To: design team
Subject: kick-off, self-driving disinfection robot with UV-C lamps and mist nozzles

Cleaning contractors who run fleets in wards, hotels and offices want one machine that treats a room with light and then with mist while nobody stands by. Plan for 1,500 a year.

**Size and load**
- Passes a 700 mm passage and turns round in it.
- At most 550 mm across, 1,500 mm high and 70 kg empty.
- Carries 15 litres of disinfectant, 15 kg.

**Driving**
- 0.8 m/s on level floors, ramps of 3 degrees, door sills of 10 mm.
- Finds its way among beds and chairs, and stops when it touches something.

**Treatment**
- UV-C of at least 200 microwatts per square centimetre, 1 m from the machine's axis, all round.
- Mist of at least 1.2 litres an hour.
- 48 V, rated at 150 W, 4 hours between charges.

**People**
- The light goes out when anyone comes within 2 m on any side, by two independent ways.
- One emergency stop ends drive, light and mist.
- Staff shove such machines by hand. The upper body takes 100 N anywhere without opening a gap.

**Interfaces**
- The customers' dock has two contacts side by side, 76 mm apart and 108 mm above the floor, at 54.6 V. An infrared beacon lies between them.

**Surroundings and care**
- Indoors, wiped daily, with spills at the filler and its own fog around it.
- The contractors' own staff change lamps on site and reach fuses and battery with the machine standing.

We build indoor service machines from moulded shells and light metalwork. Tool-room capacity is short, so large shells that can be alike must share a tool. Final assembly has hand tools only.

The designer's answer:

### What the tower has to survive

Full, the robot weighs 61 + 15 = 76 kg. On a 3 degree ramp gravity takes 39 N. Rolling at 5% of the weight takes 37 N, and 0.2 m/s² of acceleration 15 N, so about 90 N in all. The other hard cases are a sill under a full tank, a push high on a narrow tower, and hours of UV-C beside plastic.

A round body 500 mm across turns on the spot and leaves 100 mm each side in the passage. A square one of that width is 707 mm over its corners and would jam.

### Heavy things low, light and fog above

The storeys are, from the floor up: battery and drives, a lidar slot, the tank, the lamp column with the mist chamber inside, then screen and nozzles. A tank in the head would feed the nozzles by gravity. But raising 15 kg by 700 mm lifts the full robot's centre of mass by 15/76 × 700 = 138 mm, so a pump lifts the liquid instead.

The lidar scans 219 mm above the floor, where it meets furniture legs. On the roof it would miss them.

### Keeping two tyres on the floor

Two hub motors drive 140 mm wheels, with twin-wheel castors ahead and behind. With rigid wheels, front castors on a 10 mm sill would lift the tyres about 5 mm. So the wheels hang on trailing arms of aluminium 6061, with 9.6 mm of travel each way.

Independent arms would leave sideways steadiness to springs and to castors only 102 mm apart. A steel beam joins the arms into one axle, and the tower leans on the 370 mm wheel track.

Each spring presses with 2.2 N/mm × 39.5 mm = 87 N. Through the lever of 163/118, with 36 N of wheel and arm, that puts about 155 N on a tyre. The arm pivots only 32 mm above the floor, so drive force changes the tyre load by less than a fifth. At a friction of 0.6 the pair grips with 223 N forwards and 160 N in reverse.

The ramp asks 90 N × 0.07 m / 2 = 3.2 N m a wheel, against 4 rated. Front castors at a 10 mm edge with a full tank need about 205 N, or 7.2 N m a wheel, against a peak of 12.

### Four lamps in lined bays

A 36 W tube gives about 12 W of UV-C. One bare lamp on the axis would give some 120 microwatts per square centimetre at 1 m, which is too little, and it would stand where the mist duct has to rise. Four lamps in bays at 45 degrees leave the middle free, and mirrors throw the rearward light out.

A bay's wall 48 mm from the tubes would receive 12 W / (2π × 4.8 × 38.7 cm²) = 10 mW/cm², which destroys ABS. The mirror is therefore a tray that lines the whole bay. Aluminium tape covers the window edges, and bays and panels are painted against what strays.

### Fog from a constant level

Atomisers in the tank itself would see up to 225 mm of liquid, falling as it is used. A separate chamber has an overflow that keeps 43 mm over the discs. Six atomisers at 0.25 l/h give 1.5 l/h. Five would give 1.25, with hardly any allowance for fog that falls back.

A peristaltic pump brings 6 l/h and the surplus runs home. In reverse it empties the chamber. A fan draws air through a hose of its own and carries fog up a 50 mm duct to six nozzles, so fog stays away from the ballasts.

### Frame, shells and how they are made

Chassis and deck are 6 mm steel, because castors, springs and the tower's posts bear on them. Floor and waist plates are 4 mm steel. All are laser-cut, and bent where needed. Hexagon steel posts join the lower storeys, and square aluminium ones carry the column. Dowels turn each column post to its bay's angle.

At 1,500 a year the visible shells are moulded, most of them in ABS and 2.5 to 4 mm thick, with draft and rounded inside corners. Front and rear skirt come from one mould and are drilled differently. The cone's halves share a mould with an exchangeable insert, and the column's panels, which differ only in their openings, can do the same. Parts that hold liquid are PP or HDPE, and the tank is rotation-moulded because it is closed and hollow.

The column's two panels butt at the sides, just where hands push. An aluminium stile behind each seam backs both edges.

### Touch, people and stop

The skirt floats on rubber mounts. A knock closes 3.2 mm to a safety edge, then ends on the steel deck. That stroke suits docking and creeping; at speed, lidar and sonars must stop the robot.

Three presence sensors look forward and three sideways and back. With 120 degree lenses their fields close from about 1.2 m outward. Any of them opens the lamps' transistors and, through plain logic, drops a relay in the ballasts' supply. A broken lead reads as a person. The stop button sits on the rear shoulder and is struck mostly downward, so a blow hardly rocks the tower. It drops the relays that feed wheels, lamps and atomisers.

### Bought parts and wiring

Motors, castors, battery, lidar, camera, screen, lamps, ballasts, pump and fan are bought. Battery, main fuses and wheel driver stay in the base. Cables rise at the back through two M32 glands in the floor plate, whose slit inserts close round finished leads. One plug and a loop serve the head, and one loom each half of the skirt.

### Building and opening it

The axle goes together first, then chassis, battery and drives, foot ring and deck. The tank storey and the waist with its mist chamber are built separately and lowered on. Collar, stiles, bays and lamps follow, then top plate, panels and head. Cone, lidar and skirt close the robot.

For a new lamp, its guard rods lift 30 mm out of their cups and swing out, and the lamp comes out through the window. Four screws free half the skirt, two free half the cone. Fuses and battery plug lie behind the rear skirt. The column panels come off only after the head, which is acceptable for rare work.

### Against the brief

- **Size:** met, 500 × 500 × 1,350 mm, with 100 mm free each side in the passage. The wider base makes it 550 × 550 × 1,350 mm, with 75 mm free: still met.
- **Empty mass:** 61 kg by budget, with about 23 in steel plates, 6 in wheels and 5.5 in the battery; to be weighed. Wider base, ballast and brakes may add 70 − 61 = 9 kg at most.
- **Liquid:** met at nominal size, not yet with the moulding's scatter. The tank's body alone would hold 610 cm² × 22.5 cm = 13.7 litres, 1.3 too few. A belly that bulges forward under the camera adds 137 cm² × 15 cm = 2.1 litres. That makes 15.8, less 0.4 of air trapped above the return pipe's end: 15.4 litres, to be checked by filling. A tank that shrinks 1% more than planned loses 3%, or 0.5 litres, and falls short, so the belly must grow before the mould is cut.
- **Speed:** met, 655 degrees a second on a 70 mm radius is 0.8 m/s.
- **Ramp:** met by calculation, also with 9 kg more: 90 N × 85/76 = 101 N, or 3.5 N m a wheel against 4. There is no brake, so switched off on a slope the robot creeps.
- **Sills:** to be tested forwards on a dry floor. That the castors pass isn't shown: 223 N of grip against 205 leaves under a tenth to spare, on an assumed friction. With 9 kg more, and still 310 N on the tyres, they would need 205 × (834 − 310) / (746 − 310) = 246 N, so the springs must press harder too. But from rest the tyres themselves need a friction of tan(acos(60/70)) = 0.6 at the edge, all that is assumed, so the robot may need a run-up. Missed in reverse, where grip ends at about 6 mm, and on damp floors. The robot turns and takes sills forwards; grippier tyres for damp floors are to be tested.
- **UV-C:** estimated at 240 microwatts per square centimetre in the weakest direction; to be tested.
- **Mist:** 1.5 l/h at the atomisers; output at the nozzles to be tested.
- **Power and run time:** 150 W is missed. Mist takes about 166 W and the lamps 200 W. The battery's 20 Ah are 960 Wh, which is 5.8 hours of mist, 4.8 of light and 2.9 with both, all standing still; 15 Ah would give only 3.6 of light. So 4 hours hold for light or mist in turn if driving takes less than 960/4 − 200 = 40 W on average, and are missed with both at once. Will the buyer take 960/4 = 240 W, for light or mist in turn, as the rating?
- **Presence within 2 m:** missed close to the robot. The sensors' fields close all round at 2 m, with two cut-offs; detection is to be tested. Narrow wedges closer than 1.2 m stay unseen, so someone already standing there can be missed. A second ring of sensors, of a kind that also sees people who keep still, must cover every side without wedges, since passive infrared notices only movement and one dead sensor can now blind both cut-offs.
- **Finding its way, stopping at a touch:** to be tested at the skirt, missed higher up. The safety edge lies behind the skirt only, so a table top that meets the column isn't felt, and its stroke is too short to stop in from 0.8 m/s. Column and head need safety edges too, to be tried with a table's corner at the lamp windows, which they mustn't shade. Within 0.5 m of anything in its path the robot creeps at 0.02 m/s. The edge feels a knock only once the 3.2 mm are closed. With an assumed delay of 0.05 s and braking at 0.5 m/s², the robot then goes on for 0.02 × 0.05 + 0.02² / (2 × 0.5) = 0.0014 m, or 1.4 mm, which the 4.5 mm thick edge must yield; to be tested.
- **Spills and fog:** to be tested. Spills run off the slot cover's brim, and the ballasts are potted. Daily wiping is open too: disinfectant can crack stressed ABS and PC, so the shells must be tried with it under their screws' load, and need a resistant grade if they craze.
- **Emergency stop:** met on level floors, missed on ramps, where the robot creeps afterwards. The hub motors need brakes that close without current, too weak to pitch the tower at speed, with a release for shoving.
- **Hand push of 100 N:** missed above about 840 mm, where the empty robot tips first. The stiles themselves reach an estimated two fifths of yield, but how far they bend, and whether a seam opens, must still be worked out and tested.
- **Dock:** met, contacts 76 mm apart at 108 mm, with the beacon's receiver between them; the wider skirt must keep that spacing.
- **Lamps, fuses and battery:** met, with the machine standing. To change the battery, both halves of the skirt, lidar, computer and battery strap with its standoffs have to come off first. The front pillars leave 199 mm between them, so the strap, 206 mm wide and 194 deep, and the battery, 200 by 136, must each be lifted and turned a quarter before they come out; to be tried.
- **Hand tools:** enough for final assembly only if clinched nuts, heat-set inserts, pressed bushes and dowels, and the welds on tank and mist lid are done beforehand; who does them must be settled.

The main weak spot is tipping. The line from wheel to castor passes about 140 mm from the axis, so the empty robot falls at 598 N × 0.14 / 1.164 = 72 N on the head, about 12% of its weight. It must not be pushed there. At the top, 100 N needs support 100 × 1.35 / 598 = 0.23 m out, and more once the tower leans onto skids that clear a sill: a 550 mm base with such skids at its rim, and ballast, must be worked out and tip-tested. The empty robot also starts to rear at an estimated 4.2 N m a wheel, so the driver is limited to 4 except at a sill. The inertial unit cuts the torque when the tower leans back more than 6 degrees, since the ramp explains 3 and a sill under the front castors atan(10/328) = 1.7; to be tested.

The model below doesn't have the wider base with its skids and ballast, the harder springs, the larger belly, the brakes, the second ring of sensors or the upper safety edges; they hold up its release.

design.py (build123d, millimetres) builds the pieces and their assembly, and ends with product, the parts list, where each made piece names the folder of its shop programs. Its other words: bodies: what moves as one, the first standing still; joins: how the copies of a body hold; joints: a tree, each at 0 in the pose drawn; holds_by: the pair that keeps a setting, or hand, or load; stops: copies that meet at the end of a range; rolls: how it runs on the floor; springs: their two ends; cables: drawn only; order: each copy with the way it comes from, and how far; show: about six seconds of the product at work; along: threaded on before the wire is fixed; carries: the load of its use; yearly: how many are made in a year; spec: the ratings, loads, sizes and flows of such a product; drives: what moves each axis; tools: tool points with their payload. Part 1 of 5:

FILE: design.py
"""Self-driving disinfection tower: four UV-C lamps and six mist nozzles on a round two-wheel base."""

import functools
import math

from build123d import *

# The front is -y. An azimuth counts from the front towards +x. Profiles are (radius, height[, corner radius]).

WALL = 3  # large mouldings
THIN = 2.5  # small mouldings
CORNER, RIB_ROOT = WALL / 2, 1.2  # radii inside the mouldings: between walls, and at the foot of ribs and bosses
PLATE = 4  # steel plates
BASE_PLATE = 6  # chassis and deck: castors, springs and the tower's posts bear on them
DIAGONALS = (45, 135, 225, 315)
SIDES = (1, -1)

# ---- Heights of the storeys
SHELF_Z = 79  # underside of the chassis
SHELF_TOP = SHELF_Z + BASE_PLATE
DECK_Z = 188
DECK_TOP = DECK_Z + BASE_PLATE
SKIRT_FOOT, SKIRT_TOP, SLOT_Z = 61, 198, 205
FLOOR_Z = 236  # floor plate of the cone
FLOOR_TOP = FLOOR_Z + PLATE
WAIST_Z = 478
WAIST_TOP = WAIST_Z + PLATE
COLLAR_Z = WAIST_TOP + WALL
LOWER_BAND_Z, COLUMN_Z, UPPER_BAND_Z, HEAD_Z = 521, 531, 1035, 1050
NECK_Z, DISH_Z, CAP_BAND_Z, DOME_Z, HEIGHT = 1210, 1247, 1276, 1301, 1350

# ---- Skin of the base
FOOT_Z, FOOT_BORE_R = 34, 218
FOOT_RING = [(FOOT_BORE_R, FOOT_Z), (231, FOOT_Z, 3), (237.3, SKIRT_FOOT - 3.5)]  # a shadow gap lies under the skirt
KICK_STRIP = [(222.5, FOOT_Z), (222.5, 20, 1), (226.5, 20, 2.5), (229, FOOT_Z)]
BUMPER, STRIP_ARC = (4.5, 10), 179  # the skirt floats on rubber mounts; a knock closes its 3 mm gap to the bumper strips and ends on the steel deck
SKIRT_LEDGE = SHELF_TOP + 3  # a skirt that is leant on comes down on the chassis
LENS_AZIMUTH, LENS_HALF, LENS_Z, LENS_LAP = 47.5, 54, 38, 6
SKIRT_OUT = [(243, SKIRT_FOOT, 1), (243.5, 68, 5), (239.5, 80, 6), (243.2, 129, 2), (248.2, 141, 16), (246.8, 158, 1.5), (249, 163, 5), (250, SKIRT_TOP - 1, 2)]
SKIRT_IN = [(239.1, SKIRT_FOOT), (239, 68), (235.4, 79), (235.3, SKIRT_LEDGE), (236, SKIRT_LEDGE + WALL), (239.5, 129), (243.6, 141), (243.8, 158), (245.2, 164), (245.9, SKIRT_TOP)]
SEAM = 0.4  # between the halves of skirt, cone and column, at the sides
SKIRT_FLANGE_R, SKIRT_LUG_R, SKIRT_LUGS = 233, 219, (-45, 0, 45)  # in each half
HANGER_T, HANGER_W, HANGER_Z, HANGER_FLAT, HANGER_SCREWS = 2, 44, 110, 1.2, (22, 20)  # joins the halves at each side, on a flat in their wall
MOUNT_D, MOUNT_H, MOUNT_X, MOUNT_PITCH, MOUNT_STUD, MOUNT_THREAD = 15, 25, 205, 150, 10, 6
HANGER_BAR, HANGER_HOLE, HANGER_WASHER = 20, 7, (12, 4.3, 1.6)  # the holes give 1.5 each way, to centre the skirt on 3 mm shims
SKIRT_LOOM_D, SKIRT_CLAMP_AZIMUTH, SKIRT_CLAMP_Z, SKIRT_CLAMP_OFF = 7, 28, 150, 12  # one loom leaves each half
SINK_D, SINK_HEAD = 9.4, 8.96  # for ISO 10642 M4
FOOT_SCREW_R, FOOT_SCREWS = 223.5, (25, 64, 116, 155, 205, 244, 296, 335)  # azimuths
SONAR_AZIMUTHS, SONAR_Z, SONAR_D, SONAR_PITCH = (-40, 0, 40, 180), 177, 16, 26
STUD_AZIMUTHS, STUD_Z, STUD_D, STUD_HEAD, STUD_L = (171, 189), 108, 6, 18, 18  # charging contacts at the back
DOCK_EYE_D = 12  # between them
SOCKET_AZIMUTH, SOCKET_Z, SOCKET_D = 152, 110, 16  # for the mains adapter
COVER_CUPS, COVER_GATE = [(x * 110, y) for x in SIDES for y in (0, 110)], (0, 10)
COVER_GATE_HOLE = 9  # in the deck, clears the gate's stub under the cover's middle foot
COVER_BRIM, COVER_FALL, UPSTAND = 22, 1.2, 2  # spills run off its brim, and not through its holes
DRIP_LIP_R, DRIP_LIP_T, DRIP_LIP_FOOT, DRIP_LIP_FALL = 248, 1, 4.5, 1.5  # the pale ring round the slot's floor: soft, it laps over the skirt
SHROUD, SHROUD_Y = (176, 48), 180  # hides the rear posts and the cables
SLOT_LIGHT_R = 216  # an LED strip under the floor plate; its lead drops into the shroud
LIDAR_Y, LIDAR_D, LIDAR_HEAD_D, LIDAR_BASE_H, LIDAR_HEAD_H, LIDAR_SCREW_R = -70, 96, 70, 22, 22, 32
LIDAR_PLATE, LIDAR_PLATE_T, LIDAR_THUMB_X = (132, LIDAR_D), 2, 57  # on two thumb screws: the lidar drops 45 and comes out forward over the computer

# ---- Skin of the waist
CONE_PLAY = 0.5  # the cone's flange lies in the groove between waist plate and collar
CONE = [(244.5, 231), (237, 290, 380), (170.6, 446, 130), (169.8, COLLAR_Z - CONE_PLAY)]
CONE_SCREW_Z, CONE_SCREW_Y, CONE_FLAT, CONE_TAB_W, CONE_TAB_END = 256, 10, 1.3, 36, 10  # each half is screwed to a tab of the floor plate at both sides
COLLAR = [(169.8, COLLAR_Z), (171, 499, 14), (196.5, LOWER_BAND_Z)]
WAIST_FLANGE_R, WAIST_LUG_R, WAIST_SCREW_R, WAIST_SCREWS = 160, 146, 154, (0, 90, 180, 270)
COLLAR_GATE_HOLE = 5.5  # in the waist plate, clears the gate's stub under the tip of each lug
EYE_Z = 455  # windows of the depth camera
EYE_WING = [(15, 8, 6), (15, -8, 6), (38, -15, 30), (66, -15, 12), (66, 15, 12), (38, 15, 30)]
EYE_MIDDLE = [(-10, -15, 7), (10, -15, 7), (10, 15, 7), (-10, 15, 7)]

# ---- Skin of the column; in a bay, u counts outward and v across
COLUMN_R = 198
BAND_R, BAND_LEDGE = 194.7, 7  # inside the bands
TONGUE_R, TONGUE, TAPE = 193.4, 7, (2.5, 6)  # the panels' edges behind the bands; foam tape takes up the mouldings' scatter
FRAME_U, FRAME_R, FRAME, FRAME_AT_U, FRAME_FLARE = 190, 227, (206, 454), 169, (1.6, 0.25)  # the sunk face round each bay
PANEL_PLAY = 2  # under the upper band, for the panels' scatter and growth
WINDOW_Z, WINDOW_HALF = (569, 1008), 53.5
FOIL, FOIL_LAP = 0.1, 16  # aluminium tape keeps the UV-C off each window's edges, and off the panel's back beside them
BAY_BACK, BAY_FLOOR, BAY_CEILING = 128, 552, 990
BAY_PLAN = [(26, BAY_BACK), (49, 157), (58, 190)]  # (v, u)
BAY_SLOPE, BAY_FALL = 20, 2  # of the ceiling and of the floor
BAY_GAP = 1  # between a bay's rim, or a stile, and the panel
STILE_T, STILE_BEND, STILE_W, STILE_LAP, STILE_SCREW_R = 3, 4, 18, 9, 179  # an angle behind each side seam laps both panels, and takes a hand's push
STILE_Z, STILE_KNEES, STILE_KNEE_R = (545, 1026), (500, 538), 12  # the ends of its flange clear the panels' tongues; below, its web steps in over the collar
LAMP_U, LAMP_TIP, LAMP_L, LAMP_BASE_H, TUBE_D, TUBE_PITCH = 148, 557, 415, 25, 17.5, 21  # 36 W twin tube on a 2G11 base
HOLDER_TOP, HOLDER_SCREW_Z, CLIP_Z, LAMP_LEAD_V = 987, 980, 578, 17
ROD_D, ROD_U, ROD_V, ROD_Z, ROD_L = 6, 168, 17, BAY_FLOOR - 8, 470
ROD_HOLE, CUP_D = 6.5, 10  # for a new lamp, a guard rod is lifted 30 out of its rubber cup, swung out and drawn down
MIRROR_T, MIRROR_Z, MIRROR_HALF, MIRROR_WING, MIRROR_ANGLE, MIRROR_BEND = 0.5, (BAY_FLOOR + 1, BAY_CEILING - 1), 24.5, 33, 54, 1
CHEEK, CHEEK_ANGLE = 25, 82  # each wing runs on to the window as a cheek, which hides the bay's wall from the lamp
FLAP_SLOPES, FLAP_SEAM, FLAP_HOLE = (0, BAY_SLOPE), 0.3, 8  # the mirror's end flaps line floor and ceiling, and let the guard rods through
HEM, HEM_BEND = 4, MIRROR_T  # the cheeks' edges are folded back, out of reach of the hand that wipes a mirror or changes a lamp
VENT_Z, VENT_PITCH, VENT_COUNT, VENT = 900, 12, 7, (64, 4)  # in the rear panel
VENT_MAT, VENT_MAT_ARC = (3, 92), 22  # filter behind the vents

# ---- Skin of the head and the cap
HEAD = [(COLUMN_R, HEAD_Z), (196, 1203, 6), (170, 1224, 9), (150, 1224, 40), (105, NECK_Z, 40), (0, NECK_Z)]
SCREEN_FOOT, SCREEN_LEAN, SCREEN_RISE = (0, -144, 1090), 25, 60.5
GLASS, SCREEN_BODY, SCREEN_VIEW = (190, 118, 2), (166, 96, 16), (154, 86)  # 7 inch panel
GASKET, GASKET_GAP = (2, 6), 1.4  # foam tape under the glass
SCREEN_SCREW_X, CLAMP_T, CLAMP_W, CLAMP_X, CLAMP_END = 60, 1.5, 30, 87, 101
SCOOP_HALF, SCOOP_FLARE, SILL_Z, SILL_SLOPE, SILL_BACK, SCOOP_BLEND = 102, 14, 1056, 32.5, 150, 4
PIR_PITCH, PIR_Z, PIR_D, PIR_FLANGE, PIR_SEAT, PIR_REACH = 28.5, 1068, 12, 14, 161, 30  # three people sensors look level out of the sill
REAR_PIR_AZIMUTHS, REAR_PIR_Z, REAR_PIR_REACH = (104, 180, 256), 1072, 8.5  # three more close the circle
PAD_FOOT, PAD_LEAN = (0, 189, 1092), 1.5  # flat for power button and speaker at the back
POWER_AT, POWER_D, SPEAKER_AT = (-26, 26), 19, (22, 27)  # on that flat
STOP_R, STOP_Z, STOP_LEAN, STOP_D = 170, 1215, 60, 22  # on the rear shoulder: the stop button is struck downward, so it doesn't rock the tower
HEAD_SCREWS, HEAD_SCREW_Z = (110, 160, 200, 250), 1068
NECK = [(84, NECK_Z), (83, 1214, 3), (48, 1227, 8), (47.5, DISH_Z)]
NECK_SCREW_R, NECK_TOWER_Z, NECK_LIGHT_R, DAM_R, DAM_H = 35, 1240, 57, 65, 5
RIM_GATE, GATE_GROOVE = 0.9, 0.6  # neck and cap band are gated on so much of their upper rims; over it, a groove this deep clears the stubs
CAP_R, CAP_SPIGOT_R, CAP_SPIGOT, CAP_LEAD_IN = 147.5, 144.8, 4, 0.9  # a tight band stretches over the lead-in
DISH = [(0, DISH_Z), (54, DISH_Z, 20), (108, 1258.5, 150), (CAP_R - 0.3, 1273, 3), (CAP_R - 0.2, CAP_BAND_Z)]
DOME = [(CAP_R - 0.2, DOME_Z), (146.5, 1308, 6), (114, 1334, 60), (50, HEIGHT, 300), (0, HEIGHT)]
CROWN_R, CROWN_SEAM = 95, (1.5, 0.6)  # the seam round the dome's crown: width and depth
CAP_SCREWS, CAP_SCREW_R, CAP_TOWER_Z = (90, 150, 210, 270), 75, 1322
NOZZLES, NOZZLE_LEAN, NOZZLE_D, NOZZLE_WALL, NOZZLE_L, NOZZLE_HOLE = range(0, 360, 60), 54, 14, 2, 105, 14.25
DIMPLE_CENTRE, DIMPLE_R = (146, 1345.5), 34
MANIFOLD_REACH, MANIFOLD_R, MANIFOLD_TOP = 131, 49, 1284

# ---- Chassis and wheels
CHASSIS_R, SHELF_Y, TROUGH_X, TROUGH_Y, TROUGH_Z, CHASSIS_BEND = 230, 88, 125, 72, 22, 7.5
WHEEL_X, WHEEL_D, WHEEL_W, AXLE_D, AXLE_FLATS = 185, 140, 44, 17, 14  # 5.5 inch hub motor
CASTOR_X, CASTOR_Y, CASTOR_D, CASTOR_W, CASTOR_TRAIL = 51, 164, 65, 36, 14  # as far ahead and behind as they can swivel; sideways the drive wheels carry the tower
CASTOR_PLATE, CASTOR_PLATE_T, CASTOR_PITCH, CASTOR_SWEEP = 60, 2.5, 46, 51
ARM_X, ARM_W, PIVOT_Y, PIVOT_Z, ARM_HUB_R, ARM_SWING = 148, 22, 118, 32, 12, 4.65  # the arms trail from a low pivot, so that reversing hardly eases the tyres
AXLE_RISE = WHEEL_D / 2 - PIVOT_Z
ARM_TOP = AXLE_RISE + AXLE_FLATS / 2 - 0.5  # the cap bears on the axle's flat, not on the arm
STOP_L, BUFFER_T, STOP_WASHER = 55, 3, (20, 10.5, 2)  # a steel washer on the stop screw's head backs the lower buffers over their whole face
STOP_WASHER_Z = SHELF_Z - STOP_L
BUFFER_Z = (SHELF_Z - BUFFER_T, *(STOP_WASHER_Z + STOP_WASHER[2] + k * BUFFER_T for k in (1, 0)))  # one above the arm's nose; two below, where the spring throws it
SPRING_ARM, STOP_ARM, NOSE_T, STOP_HOLE, STOP_AHEAD = 163, 218, 7, 15, 0.8  # from the pivot; the stop screw stands in the middle of its hole's arc
NOSE_Z, NOSE_END = (BUFFER_Z[0] + BUFFER_Z[1] + BUFFER_T) / 2 - PIVOT_Z, STOP_ARM + 13
BEAM_SEAT, BEAM_T, BEAM_FRONT, BEAM_W, BEAM_END, BEAM_THREAD, BEAM_SCREWS = 16, 10, 18, 18, 40, 18, (26, 50)  # the beam ties both arms into one axle; from the pivot
ARM = [(ARM_HUB_R, -ARM_HUB_R, ARM_HUB_R), (ARM_HUB_R, BEAM_SEAT, ARM_HUB_R), (-64, BEAM_SEAT, 10), (-88, ARM_TOP, 8), (-179, ARM_TOP, 2), (-198, NOSE_Z + NOSE_T / 2, 10),
       (-NOSE_END, NOSE_Z + NOSE_T / 2, 1), (-NOSE_END, NOSE_Z - NOSE_T / 2, 1), (-198, NOSE_Z - NOSE_T / 2, 12), (-172, 12, 12), (-108, 12, 30), (-54, -ARM_HUB_R, 30)]
CAP_PLATE, CAP_PITCH = (ARM_W, 50, 10), 32  # its screws are tightened to 5 N m
PIN_D, BUSH_D, BUSH_L, BUSH_FLANGE, BUSH_PRESS = 12, 14, 9, 20, 0.06
LEAD_IN = 0.4
PIN_PLAY, PIN_HEAD, PIN_HEAD_H, CLIP_GROOVE, CLIP_SLOT, PIN_TAIL = 0.04, 16, 3, 11.5, 1.3, 3  # groove for a DIN 471 circlip 12 x 1, 0.2 wider
BLOCK_W, BLOCK_GAP, BLOCK_L, BLOCK_WEB, BLOCK_CHIN, BLOCK_SCREWS = 46, 24.5, 30, 11, 10, (35, 18)  # 0.5 of end play over the arm and its bushes' flanges
SEAT_D, SEAT_H, SEAT_PILOT, SEAT_PILOT_H, SEAT_THREAD = 26, 18, 20, 8, 12
SPRING_D, SPRING_WIRE, SPRING_COILS, SPRING_FREE = 25, 2.2, 9, 115  # long and soft: 155 N on each tyre, and 135 N with the castors on a 10 mm sill
SPRING_Z = PIVOT_Z + ARM_TOP + SEAT_H
SPRING_FITTED = DECK_Z - SEAT_H - SPRING_Z

# ---- Frame
POST_D, POST_FLATS = 20, 18  # square bar in the column, hexagon bar below
PILLARS = [(x * 110, y * 138) for y in (-1, 1) for x in SIDES]
SLOT_POSTS = [(x * 165, 0) for x in SIDES] + [(x * 66, SHROUD_Y) for x in SIDES]
TRUNKS, TRUNK_D, RISER_D = [(x * 28, SHROUD_Y) for x in SIDES], 32, 25
LANES, LANE_R, SLIT = (4, 6, 5), 5.5, 0.3  # the cables of a trunk; grommets and the glands' inserts are slit, and go round them afterwards
GLAND_THREAD, GLAND_FLATS, GLAND_BORE, GLAND_MOUTH, GLAND_INSERT = 11, 36, 25, 22, (12, 24)  # the largest plug is 19 across its corners
DECK_R, FLOOR_R, WAIST_R, TOP_R, TOP_T = 238, 238.5, 163, 190, 3  # the upper band lifts off over the top plate
TANK_POST_R = 152
POST_U = BAY_BACK - THIN - POST_D / 2
DOWEL_D, DOWEL_L, DOWEL_SUNK, DOWEL_AT, DOWEL_HOLE = 3, 10, 6, 5.5, 3.1  # two at each end of a column post aim its lamp bay
NOTCH_U, NOTCH_V, NOTCH_W = 146, 30, 22  # cable ways in the waist plate
RISERS = [(x * 57, y * 96) for y in (-1, 1) for x in SIDES]  # cable ways in the top plate
LEAD_HOLES, LEAD_HOLE_D = [(x * 135, -160) for x in SIDES], 16  # in the chassis, for the markers' leads and plugs
TAB_W, TAB_H, TAB_R = 16, 27, 194.4
POST_THREAD, HARNESS_CLAMP_Z = 16, 770
PRESS_NUTS = {3: (4.2, 6.35, 1.5), 4: (5.4, 7.9, 2)}  # hole, body and height of self-clinching nuts

# ---- Electrics
BATTERY = (200, 136, 97)
STRAP_T, STRAP_W, STRAP_X, STRAP_LEG, STRAP_NOTCH, STRAP_SCREWS = 2, 194, 101, 20, 7, (150, 180)
BATTERY_Z, LONG_STANDOFF = TROUGH_Z + BASE_PLATE, 45
STRAP_TOP = SHELF_TOP + LONG_STANDOFF + STRAP_T
PAD_GAP = STRAP_TOP - STRAP_T - BATTERY_Z - BATTERY[2]
DRIVES_Y = 28  # driver and converter stand behind the lidar's way out
DRIVER, DRIVER_AT = (104, 84, 33), (-31, DRIVES_Y)
CONVERTER, CONVERTER_AT = (58, 84, 32), (54, DRIVES_Y)
COMPUTER, COMPUTER_Y = (116, 92, 38), -151
RADIO, RADIO_AT = (50, 40, 16), (-138, 0)
HEAD_SOCKET, HEAD_SOCKET_AT, HEAD_PLUG_H = (30, 56, 22), (-78, 0), 20  # one plug joins the head to the frame
LOOM_D, LOOM_CLAMP_AT, LOOM_DROP = 10, (-75, 35), 9
SKIRT_SOCKET, SKIRT_SOCKET_U, SKIRT_SOCKET_AZIMUTH, SKIRT_PLUG_L = (24, 20, 18), 195, 152, 16  # under the deck: one plug joins the rear skirt to the frame
EAR = 6  # from a case to the screws in its flanges
BOARD_T, STANDOFF = 1.6, 10
POWER_BOARD, POWER_BOARD_Y = (150, 96), 150
TOWER_BOARD, TOWER_BOARD_AT = (100, 110), (118, 0)
BOARD_INSET, BOARD_CORNER = 4.5, 3
POWER_PLUGS = {"battery": (56, -2), "driver": (-38, -37), "tower": (-12, -37), "buttons": (-28, 39), "converter": (-6, 39), "contacts": (24, 39), "socket": (50, 39),
               "sense": (-68, 10)}
TOWER_PLUGS = {"supply": (-28, 45), "atomisers": (-6, 45), "lamp 2": (12, 45), "lamp 3": (28, 45), "lamp 1": (12, -45), "lamp 4": (28, -45), "pump": (-32, -45),
               "fan": (-20, -45), "probe": (-7, -45), "head": (-43, -14)}
CAMERA, CAMERA_Y, CAMERA_SCREW_X = (110, 25, 28), -127, 30
BRACKET_T, BRACKET_W, BRACKET_FOOT, BRACKET_SCREW_Y = 2, 84, 23, -141
BALLAST, BALLAST_Z = (40, 140, 28), 870

# ---- Liquid and mist
TANK_X, TANK_FRONT, TANK_BACK, TANK_U, TANK_H, TANK_WALL = 150, 120, 153, 139, 233, 4
TANK_TOP = FLOOR_TOP + TANK_H
BELLY_CORNER, BELLY_ROOT = 40, 60
BELLY = [(84, 220, 242, 1), (90, 226, 248, 1), (90, 214, 300, 0), (90, 194, 350, 0), (72, 180, 394, -1), (66, 172, 400, -1)]  # half width, reach, height, and the way its wall grows there; its floor lies 2 higher, so that it runs empty
RETURN_AT, FILL_AT, SUCTION_AT, PROBE_AT = (0, 0), (0, 116), (-118, -44), (120, 0)
RETURN_D, FILL_D, BARB_D, LANCE_D, GROMMET_WALL = 20, 32, 6, 10, 2.5
PORTS = [(RETURN_AT, RETURN_D), (FILL_AT, FILL_D), (SUCTION_AT, BARB_D), (PROBE_AT, LANCE_D)]
DRAIN_AZIMUTH, DRAIN_Z, DRAIN_U, VALVE_U, DRAIN_END = 240, 222, 100, 187, 238  # from the tank's floor out through the slot; a 10 mm hose goes on its end
DRAIN_PORT, DRAIN_BORE, DRAIN_BARB, DRAIN_HOSE_D, ELBOW_D, DRAIN_WAY = 15, 7, 10, 14, 16, 48
VALVE_D, VALVE_L, VALVE_PLUG_D, VALVE_SCREW_V, VALVE_FOOT = 20, 30, 14, 15, 7
PAD, PAD_CORNER, TANK_PADS, BATTERY_PADS = (90, 40, 8), 5, [(0, y * 40) for y in SIDES], [(0, y * 45) for y in SIDES]
FILL_BEND_Z, FILL_LEAN, FILL_SOCKET, FILL_MOUTH = 500, 45, (50, 70), 150  # the last two along the slant; too much liquid spills here, 7 below the weir
FILLER_Z = FILL_BEND_Z + (COLUMN_R - WALL / 2 - FILL_AT[1]) / math.tan(math.radians(FILL_LEAN))
TUB_Z, TUB_R, TUB_TOP, TUB_FLANGE_R, WEIR_Z, RETURN_END, RETURN_BORE = 550, 90, 678, 97, 603, 462, 13
TUB_SHELF_R, TUB_SHELF_T, TUB_SHELF_LEGS = 86, 3, (60, 180, 300)
TUB_SHELF_Z = WAIST_TOP + LONG_STANDOFF
ATOMISER_Z = TUB_SHELF_Z + TUB_SHELF_T
ATOMISER_R, ATOMISER_D, ATOMISER_BORE, ATOMISER_SEAT, ATOMISER_NOSE = 56, 42, 26, 9, 11
SEAL_LEAD_IN = (2.2, 20)  # length and angle: the mouth is wider than the O-ring
TUB_FEET, TUB_FOOT_R, TUB_PEG = (0, 120, 240), 76, 8.4
FAN, FAN_T, FAN_PITCH, FAN_BORE, FAN_AT = 50, 15, 40, 47, (0, 56)
INTAKE_Z, INTAKE_END, INTAKE_BORE, INTAKE_WALL, INTAKE_FLANGE, INTAKE_SPIGOT = 745, 193.5, 36, 3, 2, 14  # the fan draws from outside through a hose of its own
GRILLE_D, GRILLE_H, GRILLE_WALL, GRILLE_PAD, GRILLE_SLOT, GRILLE_PITCH = 64, 14, 1.5, 6, 5, 7
FEED_R, FEED_AZIMUTH, BARB_L, HOSE_D = 65, 300, 16, 9
PUMP_AT, PUMP_HEAD, PUMP_MOTOR, PUMP_H, PUMP_PORTS, PUMP_SCREWS = (-122, 0), (44, 24), (32, 54), 47, 20, (-21, 76)
DUCT_D, DUCT_WALL, DUCT_TOP, STEM_R, STEM_END = 50, 1.8, 1195, 23, 1170
LID_Z, LID_SCREWS, LID_SCREW_R, LID_GASKET = TUB_TOP + GASKET_GAP, range(0, 360, 60), 101, (191, 181)
LID_TOP = LID_Z + THIN
DIP_Z, DIP_SEAT = TUB_Z + THIN + 2, LID_TOP + 8  # after misting, the pump runs backward and empties the tub into the tank
DIP_WALL, DIP_L = 1, DIP_SEAT + BARB_L - DIP_Z
SUCTION_Z = FLOOR_TOP + TANK_WALL + 3
SUCTION_L = WAIST_TOP + PUMP_H + BARB_L - SUCTION_Z

PITCH = {3: 0.5, 4: 0.7, 5: 0.8, 6: 1, 8: 1.25, 10: 1.5}
CLEAR = {3: 3.4, 4: 4.5, 5: 5.5, 6: 6.6, 8: 9, 10: 11}
UP = (Align.CENTER, Align.CENTER, Align.MIN)
DOWN = (Align.CENTER, Align.CENTER, Align.MAX)


# ---------------------------------------------------------------- Drawing aids
def sin(angle):
    return math.sin(math.radians(angle))


def cos(angle):
    return math.cos(math.radians(angle))


def tan(angle):
    return math.tan(math.radians(angle))


def polar(u, azimuth, v=0):
    """The place u outward at an azimuth and v to its side."""
    return u * sin(azimuth) + v * cos(azimuth), v * sin(azimuth) - u * cos(azimuth)


def grid(size, at=(0, 0)):
    """Four places, size apart."""
    return [(at[0] + x * size[0] / 2, at[1] + y * size[1] / 2) for y in (-1, 1) for x in SIDES]


def rim(points):
    """The edges of a closed figure; a corner with a third number is rounded by it."""
    corners = []
    for before, here, after in zip([points[-1], *points], points, [*points[1:], points[0]]):
        p = Vector(*here[:2])
        a, b = (Vector(*before[:2]) - p).normalized(), (Vector(*after[:2]) - p).normalized()
        half, r = a.get_angle(b) / 2, here[2] if len(here) > 2 else 0
        corners.append((p + a * r / tan(half), p + (a + b).normalized() * (r / sin(half) - r), p + b * r / tan(half)) if r > 0 else (p,))
    edges = []
    for here, after in zip(corners, [*corners[1:], corners[0]]):
        if len(here) == 3:
            edges.append(Edge.make_three_point_arc(*here))
        if (after[0] - here[-1]).length > 1e-6:
            edges.append(Edge.make_line(here[-1], after[0]))
    return edges


def figure(points, plane=Plane.XY):
    """The sketch of a closed figure on a plane."""
    face = Face(Wire(rim(points)))
    return plane * (face if face.normal_at().Z > 0 else Face(Wire(rim(points[::-1]))))


def profile(points):
    """The sketch of a turned piece, in (radius, height)."""
    return figure(points, Plane.XZ)


def turned(points, arc=360):
    """A profile revolved about z; part of a turn lies evenly about the front."""
    return Solid.revolve(profile(points), arc, Axis.Z).rotate(Axis.Z, 0 if arc == 360 else -90 - arc / 2)


def prism(points, plane, depth, start=0):
    """A figure on a plane, drawn out from start by depth."""
    return Solid.extrude(figure(points, plane.offset(start)), plane.z_dir * depth)


def inward(points, wall, closed=False):
    """The line that lies a wall's thickness to the left; open ends stay level or upright."""
    result, last = [], len(points) - 1
    for k, here in enumerate(points):
        p = Vector(*here[:2])
        ways = [(p - Vector(*points[k - 1][:2])).normalized()] * (closed or k > 0) + [(Vector(*points[(k + 1) % len(points)][:2]) - p).normalized()] * (closed or k < last)
        a, b = [Vector(-w.Y, w.X) for w in (ways[0], ways[-1])]
        if len(ways) == 1:
            shift = Vector(wall / a.X, 0) if abs(a.X) > 0.3 else Vector(0, wall / a.Y)
        else:
            shift = (a + b) * wall / (1 + a.dot(b))
        radius = [max(here[2] - math.copysign(1, a.cross(b).Z) * wall, 0)] if len(here) > 2 else []
        result.append((p.X + shift.X, p.Y + shift.Y, *radius))
    return result


def walled(points, wall):
    return [*points, *inward(points, wall)[::-1]]


def filled(points, past=0):
    """A profile closed against the axis; its open ends run past."""
    (r0, z0), (r1, z1) = points[0][:2], points[-1][:2]
    start = [(0, z0 - past)] * (r0 > 0) + [(r0, z0 - past)] * (r0 > 0 and past > 0)
    end = [(r1, z1 + past)] * (r1 > 0 and past > 0) + [(0, z1 + past)] * (r1 > 0)
    return [*start, *points, *end]


def radius_at(points, z):
    """A profile's radius at a height, and how far it leans outward there."""
    a, b = next((a, b) for a, b in zip(points, points[1:]) if a[1] <= z <= b[1])
    slope = (b[0] - a[0]) / (b[1] - a[1])
    return a[0] + slope * (z - a[1]), math.degrees(math.atan(slope))


def rounded_at(points, z):
    """The same, on a corner of the profile that bulges outward."""
    arc = next(e for e in rim(filled(points)) if e.geom_type == GeomType.CIRCLE and (e @ 0).Y <= z <= (e @ 1).Y)
    lean = math.degrees(math.asin((arc.arc_center.Y - z) / arc.radius))
    return arc.arc_center.X + arc.radius * cos(lean), lean


def rings(part, *places):
    """The edges that run round z at these (radius, height)."""
    return [e for e in part.edges() for place in places if all(math.dist((math.hypot(p.X, p.Y), p.Z), place) < 0.5 for p in e.positions((0, 0.3, 0.7)))]


def roots(part, z):
    """The edges where bosses and ribs leave the level face at a height."""
    level = part.faces().filter_by(Plane.XY).filter_by_position(Axis.Z, z - 0.01, z + 0.01)
    way = level[0].normal_at().Z
    standing = ShapeList(f for f in part.faces() if way * (f.bounding_box().center().Z - z) > 0.5).edges()
    return [e for e in level.edges() if e in standing]


def box_points(width, height, radius=0, at=(0, 0)):
    return [(at[0] + x * width / 2, at[1] + y * height / 2, radius) for x, y in ((-1, -1), (1, -1), (1, 1), (-1, 1))]


def flared(points, plane, depth, draft=2):
    """An anticlockwise figure that widens by the draft along the plane's normal."""
    return Solid.make_loft([figure(points, plane).outer_wire(), figure(inward(points, -depth * tan(draft), True), plane.offset(depth)).outer_wire()], ruled=True)


def boss(at, d, tip, root, draft=1):
    """A drafted pin, d across at the height of its tip."""
    wide = d / 2 + abs(root - tip) * tan(draft)
    return Pos(*at) * turned(filled([(d / 2, tip), (wide, root)] if tip < root else [(wide, root), (d / 2, tip)]))


def rod(at, d, z0, z1):
    return Pos(*at, min(z0, z1)) * Solid.make_cylinder(d / 2, abs(z1 - z0))


def tapped(d, depth):
    """A blind tapped hole down from z = 0, drilled three pitches deeper."""
    core, drilled = (d - PITCH[d]) / 2, depth + 3 * PITCH[d]
    return turned([(0, 1), (0, -drilled - core / tan(59)), (core, -drilled), (core, -depth), (d / 2, -depth), (d / 2, 1)])


def facing(azimuth, r, z, lean=0):
    """A place on a round wall: z points out of it, tipped down by lean, and y up along it."""
    return Rot(0, 0, azimuth) * Pos(0, -r, z) * Rot(90 + lean, 0, 0)


def on_skirt(azimuth, z):
    r, lean = radius_at(SKIRT_OUT, z)
    return facing(azimuth, r, z, lean)


def countersink():
    return turned(filled([(CLEAR[4] / 2, -8), (CLEAR[4] / 2, (CLEAR[4] - SINK_D) / 2), (SINK_D / 2 + 1, 1)]))


def lugs(azimuths, tip_r, root_r, z):
    """Lugs that reach in from a flange."""
    lug = prism([(-9, -tip_r, 6), (-13, -root_r), (13, -root_r), (9, -tip_r, 6)], Plane.XY, WALL, z)
    return [Rot(0, 0, a) * lug for a in azimuths]


def ears(size, at):
    """The screws of a case with flanges before and behind."""
    return grid((size[0] - 16, size[1] + 2 * EAR), at)


def board_holes(size, at=(0, 0)):
    return grid((size[0] - 2 * BOARD_INSET, size[1] - 2 * BOARD_INSET), at)


FLIP = Rot(180, 0, 0)
FRONT = Plane.XZ  # its normal is -y
SCREEN = Pos(*SCREEN_FOOT) * Rot(90 - SCREEN_LEAN, 0, 0) * Pos(0, SCREEN_RISE)
SCREEN_SEAT = SCREEN * Pos(0, 0, GASKET_GAP)
BACK_PAD = facing(180, PAD_FOOT[1], PAD_FOOT[2], -PAD_LEAN)
STOP = facing(180, STOP_R, STOP_Z, -STOP_LEAN)
SONARS = [on_skirt(a, SONAR_Z) for a in SONAR_AZIMUTHS]
STUDS, DOCK_EYE = [on_skirt(a, STUD_Z) for a in STUD_AZIMUTHS], on_skirt(180, STUD_Z)
HANGER_X, HANGER_LEAN = radius_at(SKIRT_IN, HANGER_Z)[0] - HANGER_FLAT, radius_at(SKIRT_IN, HANGER_Z)[1]
HANGER_FACES = [facing(s * 90, HANGER_X, HANGER_Z, HANGER_LEAN) for s in SIDES]
SKIRT_FIXINGS = [face * Pos(x, y, math.sqrt(radius_at(SKIRT_OUT, HANGER_Z + y)[0] ** 2 - x**2) - HANGER_X - y * tan(HANGER_LEAN))
                 for face in HANGER_FACES for x, y in grid(HANGER_SCREWS)]
CHARGE_SOCKET = on_skirt(SOCKET_AZIMUTH, SOCKET_Z)
CONE_SCREW_R, CONE_LEAN = rounded_at(CONE, CONE_SCREW_Z)
CONE_FACES = [facing(s * 90, CONE_SCREW_R, CONE_SCREW_Z, CONE_LEAN) * Pos(0, 0, -WALL - CONE_FLAT) for s in SIDES]
CONE_THREADS = [face * Pos(s * CONE_SCREW_Y, 0) for face in CONE_FACES for s in SIDES]
CONE_FIXINGS = [place * Pos(0, 0, WALL + CONE_FLAT - CONE_SCREW_Y**2 / (2 * CONE_SCREW_R)) for place in CONE_THREADS]
CASTOR_PLACES, FEED_AT = grid((2 * CASTOR_X, 2 * CASTOR_Y)), polar(FEED_R, FEED_AZIMUTH)
PIRS = [Pos(k * PIR_PITCH, 0) * facing(0, PIR_SEAT, PIR_Z) for k in (-1, 0, 1)]
REAR_PIRS = [facing(a, radius_at(HEAD, REAR_PIR_Z)[0], REAR_PIR_Z, radius_at(HEAD, REAR_PIR_Z)[1]) for a in REAR_PIR_AZIMUTHS]
HEAD_FIXINGS = [facing(a, radius_at(HEAD, HEAD_SCREW_Z)[0], HEAD_SCREW_Z) for a in HEAD_SCREWS]
JETS = [facing(a, *DIMPLE_CENTRE, NOZZLE_LEAN - 90) for a in NOZZLES]
FILLER = facing(180, FILL_AT[1], FILL_BEND_Z, FILL_LEAN - 90)
SPEAKER_HOLES = [(SPEAKER_AT[0] + x, SPEAKER_AT[1] + y) for x, y in [(0, 0), *(polar(6.5, a) for a in range(0, 360, 60)), *(polar(13, a) for a in range(0, 360, 30))]]


# ---------------------------------------------------------------- Shells of the base
def lens_notch(grow=0):
    """The room of a corner lens, open upward."""
    half = LENS_HALF + grow
    return prism([(-half, LENS_Z), (half, LENS_Z), (half + 2, LENS_Z + 40), (-half - 2, LENS_Z + 40)], FRONT, 80, 180)


def make_foot_ring():
    places = [polar(FOOT_SCREW_R, a) for a in FOOT_SCREWS]
    tie = Solid.make_loft([figure(box_points(w, 10, at=(0, -FOOT_SCREW_R - 8)), Plane.XY.offset(z)).outer_wire() for w, z in ((2.4, FOOT_Z + 1), (1.8, 56))], ruled=True)
    tie &= turned(filled(inward(FOOT_RING, 1)))
    with BuildPart() as ring:
        revolve(profile(walled(FOOT_RING, THIN)))
        add([boss(p, 8.4, SHELF_Z, FOOT_Z + 1, 0.7) for p in places])
        add([Rot(0, 0, a) * tie for a in FOOT_SCREWS])
        add([boss(p, 3.2, SHELF_Z - 15, SHELF_Z + 1, 0.5) for p in places], mode=Mode.SUBTRACT)
        add([boss(p, 4.8, SHELF_Z - 17, FOOT_Z - 1, 0.7) for p in places], mode=Mode.SUBTRACT)
        add([Rot(0, 0, s * LENS_AZIMUTH) * lens_notch() for s in SIDES], mode=Mode.SUBTRACT)
        add([rod(p, 2 * CASTOR_SWEEP, FOOT_Z - 1, FOOT_Z + THIN + 1) for p in CASTOR_PLACES], mode=Mode.SUBTRACT)  # the castors swivel here
    return ring.part


def lens_layer(start, end):
    """The foot ring's upright wall, between two depths."""
    wall = [point[:2] for point in FOOT_RING[1:]]
    return turned([*inward(wall, start), *inward(wall, end)[::-1]], 60)


def make_corner_lens():
    top = FOOT_RING[-1][1]
    with BuildPart() as lens:
        add(lens_layer(0, THIN + 0.5) & lens_notch(-0.1))
        add(lens_layer(THIN + 0.05, THIN + 1.5) & lens_notch(LENS_LAP))  # laps behind the ring
        add(turned([(227, LENS_Z), (245, LENS_Z + 0.5), (245, top - 0.3), (234, top), (227, top)], 50), mode=Mode.INTERSECT)  # draft
    return lens.part


@functools.cache
def half_skirt():
    """Slides off level once the two screws at each side are out, and opens the base."""
    flange = [(*SKIRT_IN[4], CORNER), (SKIRT_FLANGE_R, SKIRT_LEDGE + WALL), (SKIRT_FLANGE_R, SKIRT_LEDGE), (*SKIRT_IN[3], CORNER)]
    with BuildPart() as skirt:
        revolve(profile([*SKIRT_OUT, *SKIRT_IN[:4:-1], *flange, *SKIRT_IN[2::-1]]))
        add([face * prism(box_points(HANGER_W + 8, 44, at=(0, -3)), Plane.XY, 1.6) for face in HANGER_FACES])  # flats for the hangers
        split(bisect_by=FRONT.offset(SEAM / 2))
        add(lugs(SKIRT_LUGS, SKIRT_LUG_R, SKIRT_FLANGE_R + 2, SKIRT_LEDGE))
    return skirt.part


SONAR_HOLES = [(place * Pos(s * SONAR_PITCH / 2, 0), SONAR_D) for place in SONARS for s in SIDES]
FRONT_SKIRT_HOLES = SONAR_HOLES[:-2]
REAR_SKIRT_HOLES = [(Rot(0, 0, 180) * place, d) for place, d in (*SONAR_HOLES[-2:], *((stud, CLEAR[STUD_D]) for stud in STUDS), (DOCK_EYE, DOCK_EYE_D + 0.05),
                                                                (CHARGE_SOCKET, SOCKET_D + 0.25))]
SKIRT_SINKS = [place for place in SKIRT_FIXINGS if place.position.Y < 0]


def drilled_skirt(holes):
    with BuildPart() as skirt:
        add(half_skirt())
        add([place * rod((0, 0), d, -8, 3) for place, d in holes], mode=Mode.SUBTRACT)
        add([place * countersink() for place in SKIRT_SINKS], mode=Mode.SUBTRACT)
    return skirt.part


def make_front_skirt():
    return drilled_skirt(FRONT_SKIRT_HOLES)


def make_rear_skirt():
    return drilled_skirt(REAR_SKIRT_HOLES)


def make_slot_cover():
    under, cups = SLOT_Z - WALL, COVER_CUPS
    openings = [*((p, POST_D + 2) for p in SLOT_POSTS[:2]), ((0, LIDAR_Y), LIDAR_D + 1)]
    way = box_points(SHROUD[0] - 2 * WALL, SHROUD[1] - 2 * WALL, 18, (0, SHROUD_Y))
    with BuildPart() as cover:
        revolve(profile(filled([(DECK_R - 2.4, under, CORNER), (DECK_R - 2.25, DECK_TOP), (DECK_R - 0.15, DECK_TOP), (DECK_R, under), (DECK_R, SLOT_Z - COVER_FALL),
            (DECK_R - COVER_BRIM, SLOT_Z, 100), (0, SLOT_Z)])))  # its rim backs the bumper strips and the drip lip
        add([boss(p, d + 3.6, SLOT_Z + UPSTAND, under + 1) for p, d in openings])
        add(flared(inward(way, -THIN, True), Plane.XY.offset(FLOOR_Z - 3.5), under + 1 - FLOOR_Z + 3.5, -0.7))
        add(flared(way, Plane.XY.offset(FLOOR_Z), under - 1 - FLOOR_Z, -0.7), mode=Mode.SUBTRACT)
        add([boss(p, 15, DECK_TOP, under + 1, 3) for p in [*cups, COVER_GATE]])  # feet on the deck
        fillet(roots(cover.part, under) + roots(cover.part, SLOT_Z), RIB_ROOT)
        add([boss(p, 10, DECK_TOP + THIN, SLOT_Z + 1, 3) for p in [*cups, COVER_GATE]], mode=Mode.SUBTRACT)
        add([boss(p, d, under - 1, SLOT_Z + UPSTAND + 1) for p, d in openings], mode=Mode.SUBTRACT)
        with Locations(*cups):
            Hole(CLEAR[4] / 2)
    return cover.part


# ---------------------------------------------------------------- Shells of the waist
def eyes(inset=0.3, draft=1, start=148):
    """The three windows of the depth camera, drawn forward from behind the wall."""
    shapes = [EYE_WING, EYE_MIDDLE, [(-x, z, r) for x, z, r in EYE_WING[::-1]]]
    return [Pos(0, 0, EYE_Z) * flared(inward(shape, inset, True), FRONT.offset(start), 36, draft) for shape in shapes]


@functools.cache
def half_cone():
    """Slides off level once its screw at each side is out, and opens the wet storey."""
    ledge = [(WAIST_FLANGE_R, WAIST_TOP), (WAIST_FLANGE_R + 8, WAIST_TOP), (WAIST_FLANGE_R + 8, CONE[-1][1]), (WAIST_FLANGE_R + 1.5, CONE[-1][1]), (WAIST_FLANGE_R, CONE[-1][1] - 1)]
    with BuildPart() as cone:
        revolve(profile(walled(CONE, WALL)))
        revolve(profile(ledge))  # hangs on the waist plate
        fillet(roots(cone.part, WAIST_TOP), CORNER)
        add([face * prism(box_points(70, 90), Plane.XY, 3) & turned(filled(inward(CONE, 1))) for face in CONE_FACES])  # flats for the tabs
        split(bisect_by=FRONT.offset(SEAM / 2))
    return cone.part


CONE_SINKS = [place for place in CONE_FIXINGS if place.position.Y < 0]


def make_front_cone(drilled=True):
    with BuildPart() as cone:
        add(half_cone())
        add(eyes(), mode=Mode.SUBTRACT)
        if drilled:
            add([place * countersink() for place in CONE_SINKS], mode=Mode.SUBTRACT)
    return cone.part


def make_rear_cone():
    with BuildPart() as cone:
        add(half_cone())
        add([place * countersink() for place in CONE_SINKS], mode=Mode.SUBTRACT)
    return cone.part


def cone_layer(start, end):
    return turned([*inward(CONE, start), *inward(CONE, end)[::-1]], 70)


def make_camera_window():
    lap = [(-73, -21, 8), (73, -21, 8), (73, 20, 8), (0, 24, 200), (-73, 20, 8)]
    with BuildPart() as window:
        add(cone_layer(WALL + 0.05, WALL + 1.6) & Pos(0, 0, EYE_Z) * flared(lap, FRONT.offset(185), -45, -2))  # glued behind the cone
        add([cone_layer(0.5, WALL + 0.5) & eye for eye in eyes(0.3, -0.7)])
        add([cone_layer(2.1, WALL + 3) & eye for eye in eyes(1.8, -0.7)], mode=Mode.SUBTRACT)
    return window.part

def make_collar():
    with BuildPart() as collar:
        revolve(profile(walled(COLLAR, WALL)))
        revolve(profile(box_points(8, WALL, at=(WAIST_FLANGE_R + 4, COLLAR_Z + WALL / 2))))
        fillet(roots(collar.part, COLLAR_Z + WALL), CORNER)
        add(lugs(WAIST_SCREWS, WAIST_LUG_R, WAIST_FLANGE_R + 2, COLLAR_Z))
        add([lug & rod((0, 0), 2 * WAIST_FLANGE_R - 2, WAIST_TOP, COLLAR_Z) for lug in lugs(WAIST_SCREWS, WAIST_LUG_R, WAIST_FLANGE_R + 2, WAIST_TOP)])  # stand on the waist plate, and leave the cone free
        with PolarLocations(WAIST_SCREW_R, len(WAIST_SCREWS)):
            Hole(CLEAR[4] / 2)
    return collar.part


# ---------------------------------------------------------------- Shells of the column
def make_lower_band():
    floor, ledge = LOWER_BAND_Z + THIN, BAND_R - BAND_LEDGE
    with BuildPart() as band:
        revolve(profile([(ledge, LOWER_BAND_Z), (COLUMN_R - 0.2, LOWER_BAND_Z), (COLUMN_R + 0.1, COLUMN_Z), (BAND_R + 0.5, COLUMN_Z), (BAND_R + 0.2, floor, CORNER), (ledge, floor)]))
    return band.part


def make_upper_band():
    """Is cemented under the head and slides over the panels' tongues; it lifts away with the head, and frees both panels."""
    with BuildPart() as band:
        revolve(profile([(COLUMN_R + 0.1, UPPER_BAND_Z), (COLUMN_R - 0.2, HEAD_Z), (BAND_R + 0.2, HEAD_Z), (BAND_R + 0.5, UPPER_BAND_Z + 2), (BAND_R + 1.5, UPPER_BAND_Z)]))
    return band.part


def frame_face(deeper=0):
    return rod((0, FRAME_R - FRAME_U), 2 * (FRAME_R - deeper), COLUMN_Z - 10, HEAD_Z)


def frame_recess(deeper=0):
    """What the sunk face round a bay takes from the column."""
    sections = []
    for u in (FRAME_AT_U - 14, COLUMN_R + 4):
        width, height = (size + 2 * (flare * (u - FRAME_AT_U) + deeper * math.hypot(1, flare)) for size, flare in zip(FRAME, FRAME_FLARE))
        sections.append(figure(box_points(width, height, 12 + deeper, (0, sum(WINDOW_Z) / 2 - 1)), FRONT.offset(u)).outer_wire())
    return Solid.make_loft(sections, ruled=True) - frame_face(deeper)


def lamp_window(side, lining=0):
    """The opening of a bay; its edge nearer the front lies along the mould's pull."""
    middle, tall = sum(WINDOW_Z) / 2, WINDOW_Z[1] - WINDOW_Z[0]
    sections = []
    for u, near, far in ((FRAME_U - 16, -11, -0.5), (FRAME_U + 4, 11, 0.5)):
        points = box_points(2 * (WINDOW_HALF - lining) + near + far, tall - 2 * lining + (u - FRAME_U) / 5, 5 - lining, (side * (far - near) / 2, middle))
        sections.append(figure(points, FRONT.offset(u)).outer_wire())
    return Rot(0, 0, side * DIAGONALS[0]) * Solid.make_loft(sections, ruled=True)


SHOULDER = [(r, (r - BAND_R - 0.5) / 4) for r in (TONGUE_R, COLUMN_R)]  # slopes from the band's lip for draft
PANEL_OUT = [(TONGUE_R, COLUMN_Z - TONGUE), *((r, COLUMN_Z + dz) for r, dz in SHOULDER), *((r, UPPER_BAND_Z - PANEL_PLAY - dz) for r, dz in SHOULDER[::-1]), (TONGUE_R, UPPER_BAND_Z + TONGUE)]


def panel_room(past=1):
    room = turned(filled(inward(PANEL_OUT, WALL), past))
    return room.cut(*(Rot(0, 0, s * DIAGONALS[0]) * frame_recess(WALL) for s in SIDES))


@functools.cache
def make_front_panel():
    with BuildPart() as panel:
        revolve(profile(filled(PANEL_OUT)))
        split(bisect_by=FRONT.offset(SEAM / 2))
        add([Rot(0, 0, s * DIAGONALS[0]) * frame_recess() for s in SIDES], mode=Mode.SUBTRACT)
        add(panel_room(), mode=Mode.SUBTRACT)
        add([lamp_window(s) for s in SIDES], mode=Mode.SUBTRACT)
    return panel.part


def make_rear_panel():
    slots = [box_points(*VENT, VENT[1] / 2 - 0.1, (0, VENT_Z + k * VENT_PITCH)) for k in range(VENT_COUNT)]
    with BuildPart() as panel:
        add(make_front_panel())
        add([flared(slot, FRONT.offset(188), 12) for slot in slots], mode=Mode.SUBTRACT)
        add(flared(box_points(FILL_D + 2, FILL_D / sin(FILL_LEAN) + 5, FILL_D / 2, (0, FILLER_Z)), FRONT.offset(188), 12), mode=Mode.SUBTRACT)
        add(facing(0, COLUMN_R, INTAKE_Z) * boss((0, 0), INTAKE_BORE + 2, -WALL - 2, 1, 2), mode=Mode.SUBTRACT)
    return panel.part


def bay_body(grow):
    """The hollow of a lamp bay, grown by a wall."""
    plan = [(-v, -u) for v, u in BAY_PLAN[::-1]] + [(v, -u) for v, u in BAY_PLAN]
    reach = BAY_PLAN[-1][1] - BAY_BACK
    side = [(-BAY_BACK - reach, BAY_CEILING + reach * tan(BAY_SLOPE)), (-BAY_BACK, BAY_CEILING), (-BAY_BACK, BAY_FLOOR), (-BAY_BACK - reach, BAY_FLOOR - reach * tan(BAY_FALL))]
    body = (prism(inward(plan, grow, True), Plane.XY, 520, 520) & prism(inward(side, grow, True), Plane.YZ, 160, -80)).solid()
    return body.fillet(CORNER + grow, body.edges() - body.faces().sort_by(Axis.Y)[0].edges())


def bay_holes():
    return [((0, HOLDER_SCREW_Z), CLEAR[4]), ((0, CLIP_Z), CLEAR[4]), ((LAMP_LEAD_V, HOLDER_SCREW_Z), 6)]


def make_lamp_bay(drilled=True):
    with BuildPart() as bay:
        add(bay_body(THIN) & frame_face(WALL + BAY_GAP))
        add(bay_body(0), mode=Mode.SUBTRACT)
        add([facing(0, BAY_BACK, z) * rod((v, 0), d, -5, 1) for (v, z), d in bay_holes()], mode=Mode.SUBTRACT)
        if drilled:
            add([rod((s * ROD_V, -ROD_U), d, z, BALLAST_Z) for s in SIDES for d, z in ((CUP_D, COLUMN_Z), (ROD_HOLE, HEAD_Z))], mode=Mode.SUBTRACT)
    return bay.part


# ---------------------------------------------------------------- Head, neck and cap
def scoop(deeper=0):
    """The hollow that the screen leans in, above a conical sill."""
    wing = 130
    section = [(-SCOOP_HALF - wing, 120), (-SCOOP_HALF - wing, wing * tan(SCOOP_FLARE)), (-SCOOP_HALF, 0, 25), (SCOOP_HALF, 0, 25),
        (SCOOP_HALF + wing, wing * tan(SCOOP_FLARE)), (SCOOP_HALF + wing, 120)]
    trough = SCREEN * prism(inward(section, -deeper, True), Plane.XZ, 320, -160)
    edge = COLUMN_R + SILL_BACK
    sill = turned([(0, HEAD_Z - 100), (edge + 20, HEAD_Z - 100), (edge + 20, SILL_Z - 20 * tan(SILL_SLOPE)), (0, SILL_Z + edge * tan(SILL_SLOPE))])
    sill = Pos(0, SILL_BACK, -deeper / cos(SILL_SLOPE)) * sill
    hollow = trough - sill
    crease = [e for e in hollow.edges() if max(s.shells()[0].distance_to(e @ 0.5) for s in (sill, trough)) < 1e-3 and abs((e @ 0.5).X) < SCOOP_HALF + 10 and (e @ 0.5).Y > -170]
    return hollow.fillet(SCOOP_BLEND + 3 + deeper, crease)


def back_flat(deeper=0):
    return BACK_PAD * prism(inward([(-14, 14), (0, 0), (160, 0), (160, 14)], -deeper, True), Plane.YZ, 200, -100)


@functools.cache
def head_body(wall=0):
    """The head as a solid, less a wall; the scoop's edges are blended."""
    plain, cutter = turned(filled(inward(HEAD, wall), wall)), scoop(wall)
    body = plain - cutter
    outside = plain.shells()[0]
    edges = [e for e in body.edges() if cutter.distance_to(e @ 0.5) < 1e-3 and outside.distance_to(e @ 0.5) < 1e-3]
    return body.fillet(SCOOP_BLEND - wall, edges) - back_flat(wall) - STOP * prism(box_points(200, 120), Plane.XY, 30, -wall)


def head_room():
    """The hollow of the head, rounded across the back: under the stop button's flat and at the foot of the other."""
    room = head_body(WALL)
    return room.fillet(CORNER, [e for e in room.edges() if abs((e @ 0.5).X) < 1 and (e @ 0.5).Y > STOP_R and (e @ 0.5).Z > HEAD_Z])


def screen_window():
    centre = SCREEN.position
    return flared(box_points(SCREEN_BODY[0] + 1, (SCREEN_BODY[1] + 5) * cos(SCREEN_LEAN), 2, (0, centre.Z)), FRONT.offset(-centre.Y - 30), 60, 1)


def head_holes():
    pad = [(POWER_AT, POWER_D + 0.25), *((p, 3) for p in SPEAKER_HOLES)]
    return [(STOP, STOP_D + 0.25), *((place, PIR_D + 0.05) for place in REAR_PIRS), *((place, CLEAR[4]) for place in HEAD_FIXINGS), *((BACK_PAD * Pos(*p), d) for p, d in pad)]


def make_head_shell(drilled=True):
    towers = [polar(NECK_SCREW_R, a) for a in DIAGONALS]
    half = PIR_D / 2 + 2.2
    cradle = prism([(-half, -half, half - 0.2), (half, -half, half - 0.2), (half + 0.5, 14), (-half - 0.5, 14)], Plane.XY, PIR_REACH)
    with BuildPart() as head:
        add(head_body())
        add(head_room(), mode=Mode.SUBTRACT)
        add([place * cradle & head_body(WALL / 2) for place in PIRS])  # seat the sensors under the sill
        add([place * boss((0, 0), PIR_D + 0.05, -1, PIR_REACH, 0.5) for place in PIRS], mode=Mode.SUBTRACT)
        revolve(profile([(DAM_R - 1, NECK_Z - 1), (DAM_R + 1, NECK_Z - 1), (DAM_R + 0.8, NECK_Z + DAM_H), (DAM_R - 0.8, NECK_Z + DAM_H)]))  # keeps drips from the holes
        add([boss(p, 12.5, NECK_TOWER_Z, NECK_Z - 1) for p in towers])  # carry the cap
        fillet([e for e in roots(head.part, NECK_Z) if e.radius < NECK[0][0]], RIB_ROOT)
        add([boss(p, 7.8, NECK_TOWER_Z - WALL, NECK_Z - WALL - 1) for p in towers], mode=Mode.SUBTRACT)
        add([rod(p, 3.9, NECK_TOWER_Z - 5, NECK_TOWER_Z + 1) for p in towers], mode=Mode.SUBTRACT)
        add([rod(p, d, NECK_Z - 5, NECK_Z + 1) for p, d in (((0, 0), DUCT_D - 1), ((0, NECK_LIGHT_R), 6))], mode=Mode.SUBTRACT)
        add(screen_window(), mode=Mode.SUBTRACT)
        if drilled:
            add([place * rod((0, 0), d, -6, 2) for place, d in head_holes()], mode=Mode.SUBTRACT)
    return head.part


def make_neck():
    with BuildPart() as neck:
        revolve(profile(walled(NECK, THIN)))
    return neck.part


def cap_spigot(rim_z, way, reaches):
    """The lip by which dish and dome enter the cap's band; its outside and its inside reach so far back into the wall."""
    tip, (outer, inner) = rim_z + way * CAP_SPIGOT, (rim_z - way * reach for reach in reaches)
    return turned([(CAP_SPIGOT_R + 0.1, outer), (CAP_SPIGOT_R, rim_z + way), (CAP_SPIGOT_R - CAP_LEAD_IN, tip), (CAP_SPIGOT_R - 1.85, tip), (CAP_SPIGOT_R - 2, inner)])


def gate_groove(spigot_r, bore_r, z):
    """Runs round a spigot, in the face that lies on a ring of that bore."""
    outer, top = bore_r + RIM_GATE + 0.5, z + GATE_GROOVE
    return turned([(spigot_r + 0.1, z), (outer, z), (outer - 0.1, top, 0.4), (spigot_r + 0.2, top, 0.4)])


STEM_BORE = [(STEM_R - 2.9, STEM_END), (STEM_R - 2.1, DISH_Z + THIN)]


def make_cap_dish():
    towers, feet, floor = [polar(CAP_SCREW_R, a) for a in CAP_SCREWS], [polar(NECK_SCREW_R, a) for a in DIAGONALS], DISH_Z + THIN
    wells = [boss(p, 7.8, CAP_TOWER_Z - THIN, DISH_Z, 0.8) for p in towers]
    inside, neck_r = turned(filled(inward(DISH, 1), 60)), NECK[-1][0] - THIN - 0.4
    with BuildPart() as dish:
        revolve(profile(walled(DISH, THIN)))
        add(cap_spigot(CAP_BAND_Z, 1, (2, 3.5)))
        fillet(rings(dish.part, (CAP_SPIGOT_R - 2, CAP_BAND_Z - 2)), CORNER)
        revolve(profile([(neck_r - 0.1, DISH_Z + 1), (neck_r - 0.2, DISH_Z - 3), (neck_r - 1.8, DISH_Z - 3), (neck_r - 1.9, DISH_Z + 1)]))  # centres the neck
        revolve(profile([(MANIFOLD_R + 0.1, floor - 1), (MANIFOLD_R + 0.1, floor + 3), (MANIFOLD_R + 1.7, floor + 3), (MANIFOLD_R + 1.9, floor - 1)]))  # centres the manifold
        add(boss((0, 0), 2 * STEM_R - 0.6, STEM_END, DISH_Z + 1, 0.6))  # enters the duct through its sleeve
        fillet(rings(dish.part, (STEM_R + 0.5, DISH_Z), (neck_r - 1.9, DISH_Z), (MANIFOLD_R + 1.9, floor)), RIB_ROOT)
        add([boss(p, 12.4, CAP_TOWER_Z, DISH_Z, 0.8) & inside for p in towers])
        fillet(dish.edges(Select.NEW), RIB_ROOT)
        add([boss(p, 7.2, tip, DISH_Z + 1) for p in feet for tip in (NECK_TOWER_Z, floor + 4)])
        add([boss(p, 2.7, floor + 2, NECK_TOWER_Z - 1, 0.5) for p in feet], mode=Mode.SUBTRACT)
        add([*wells, turned(filled(STEM_BORE, 1)), gate_groove(neck_r, NECK[-1][0] - THIN, DISH_Z)], mode=Mode.SUBTRACT)
        add([rod(p, 3.9, CAP_TOWER_Z - 4, CAP_TOWER_Z + 1) for p in towers], mode=Mode.SUBTRACT)
    return dish.part
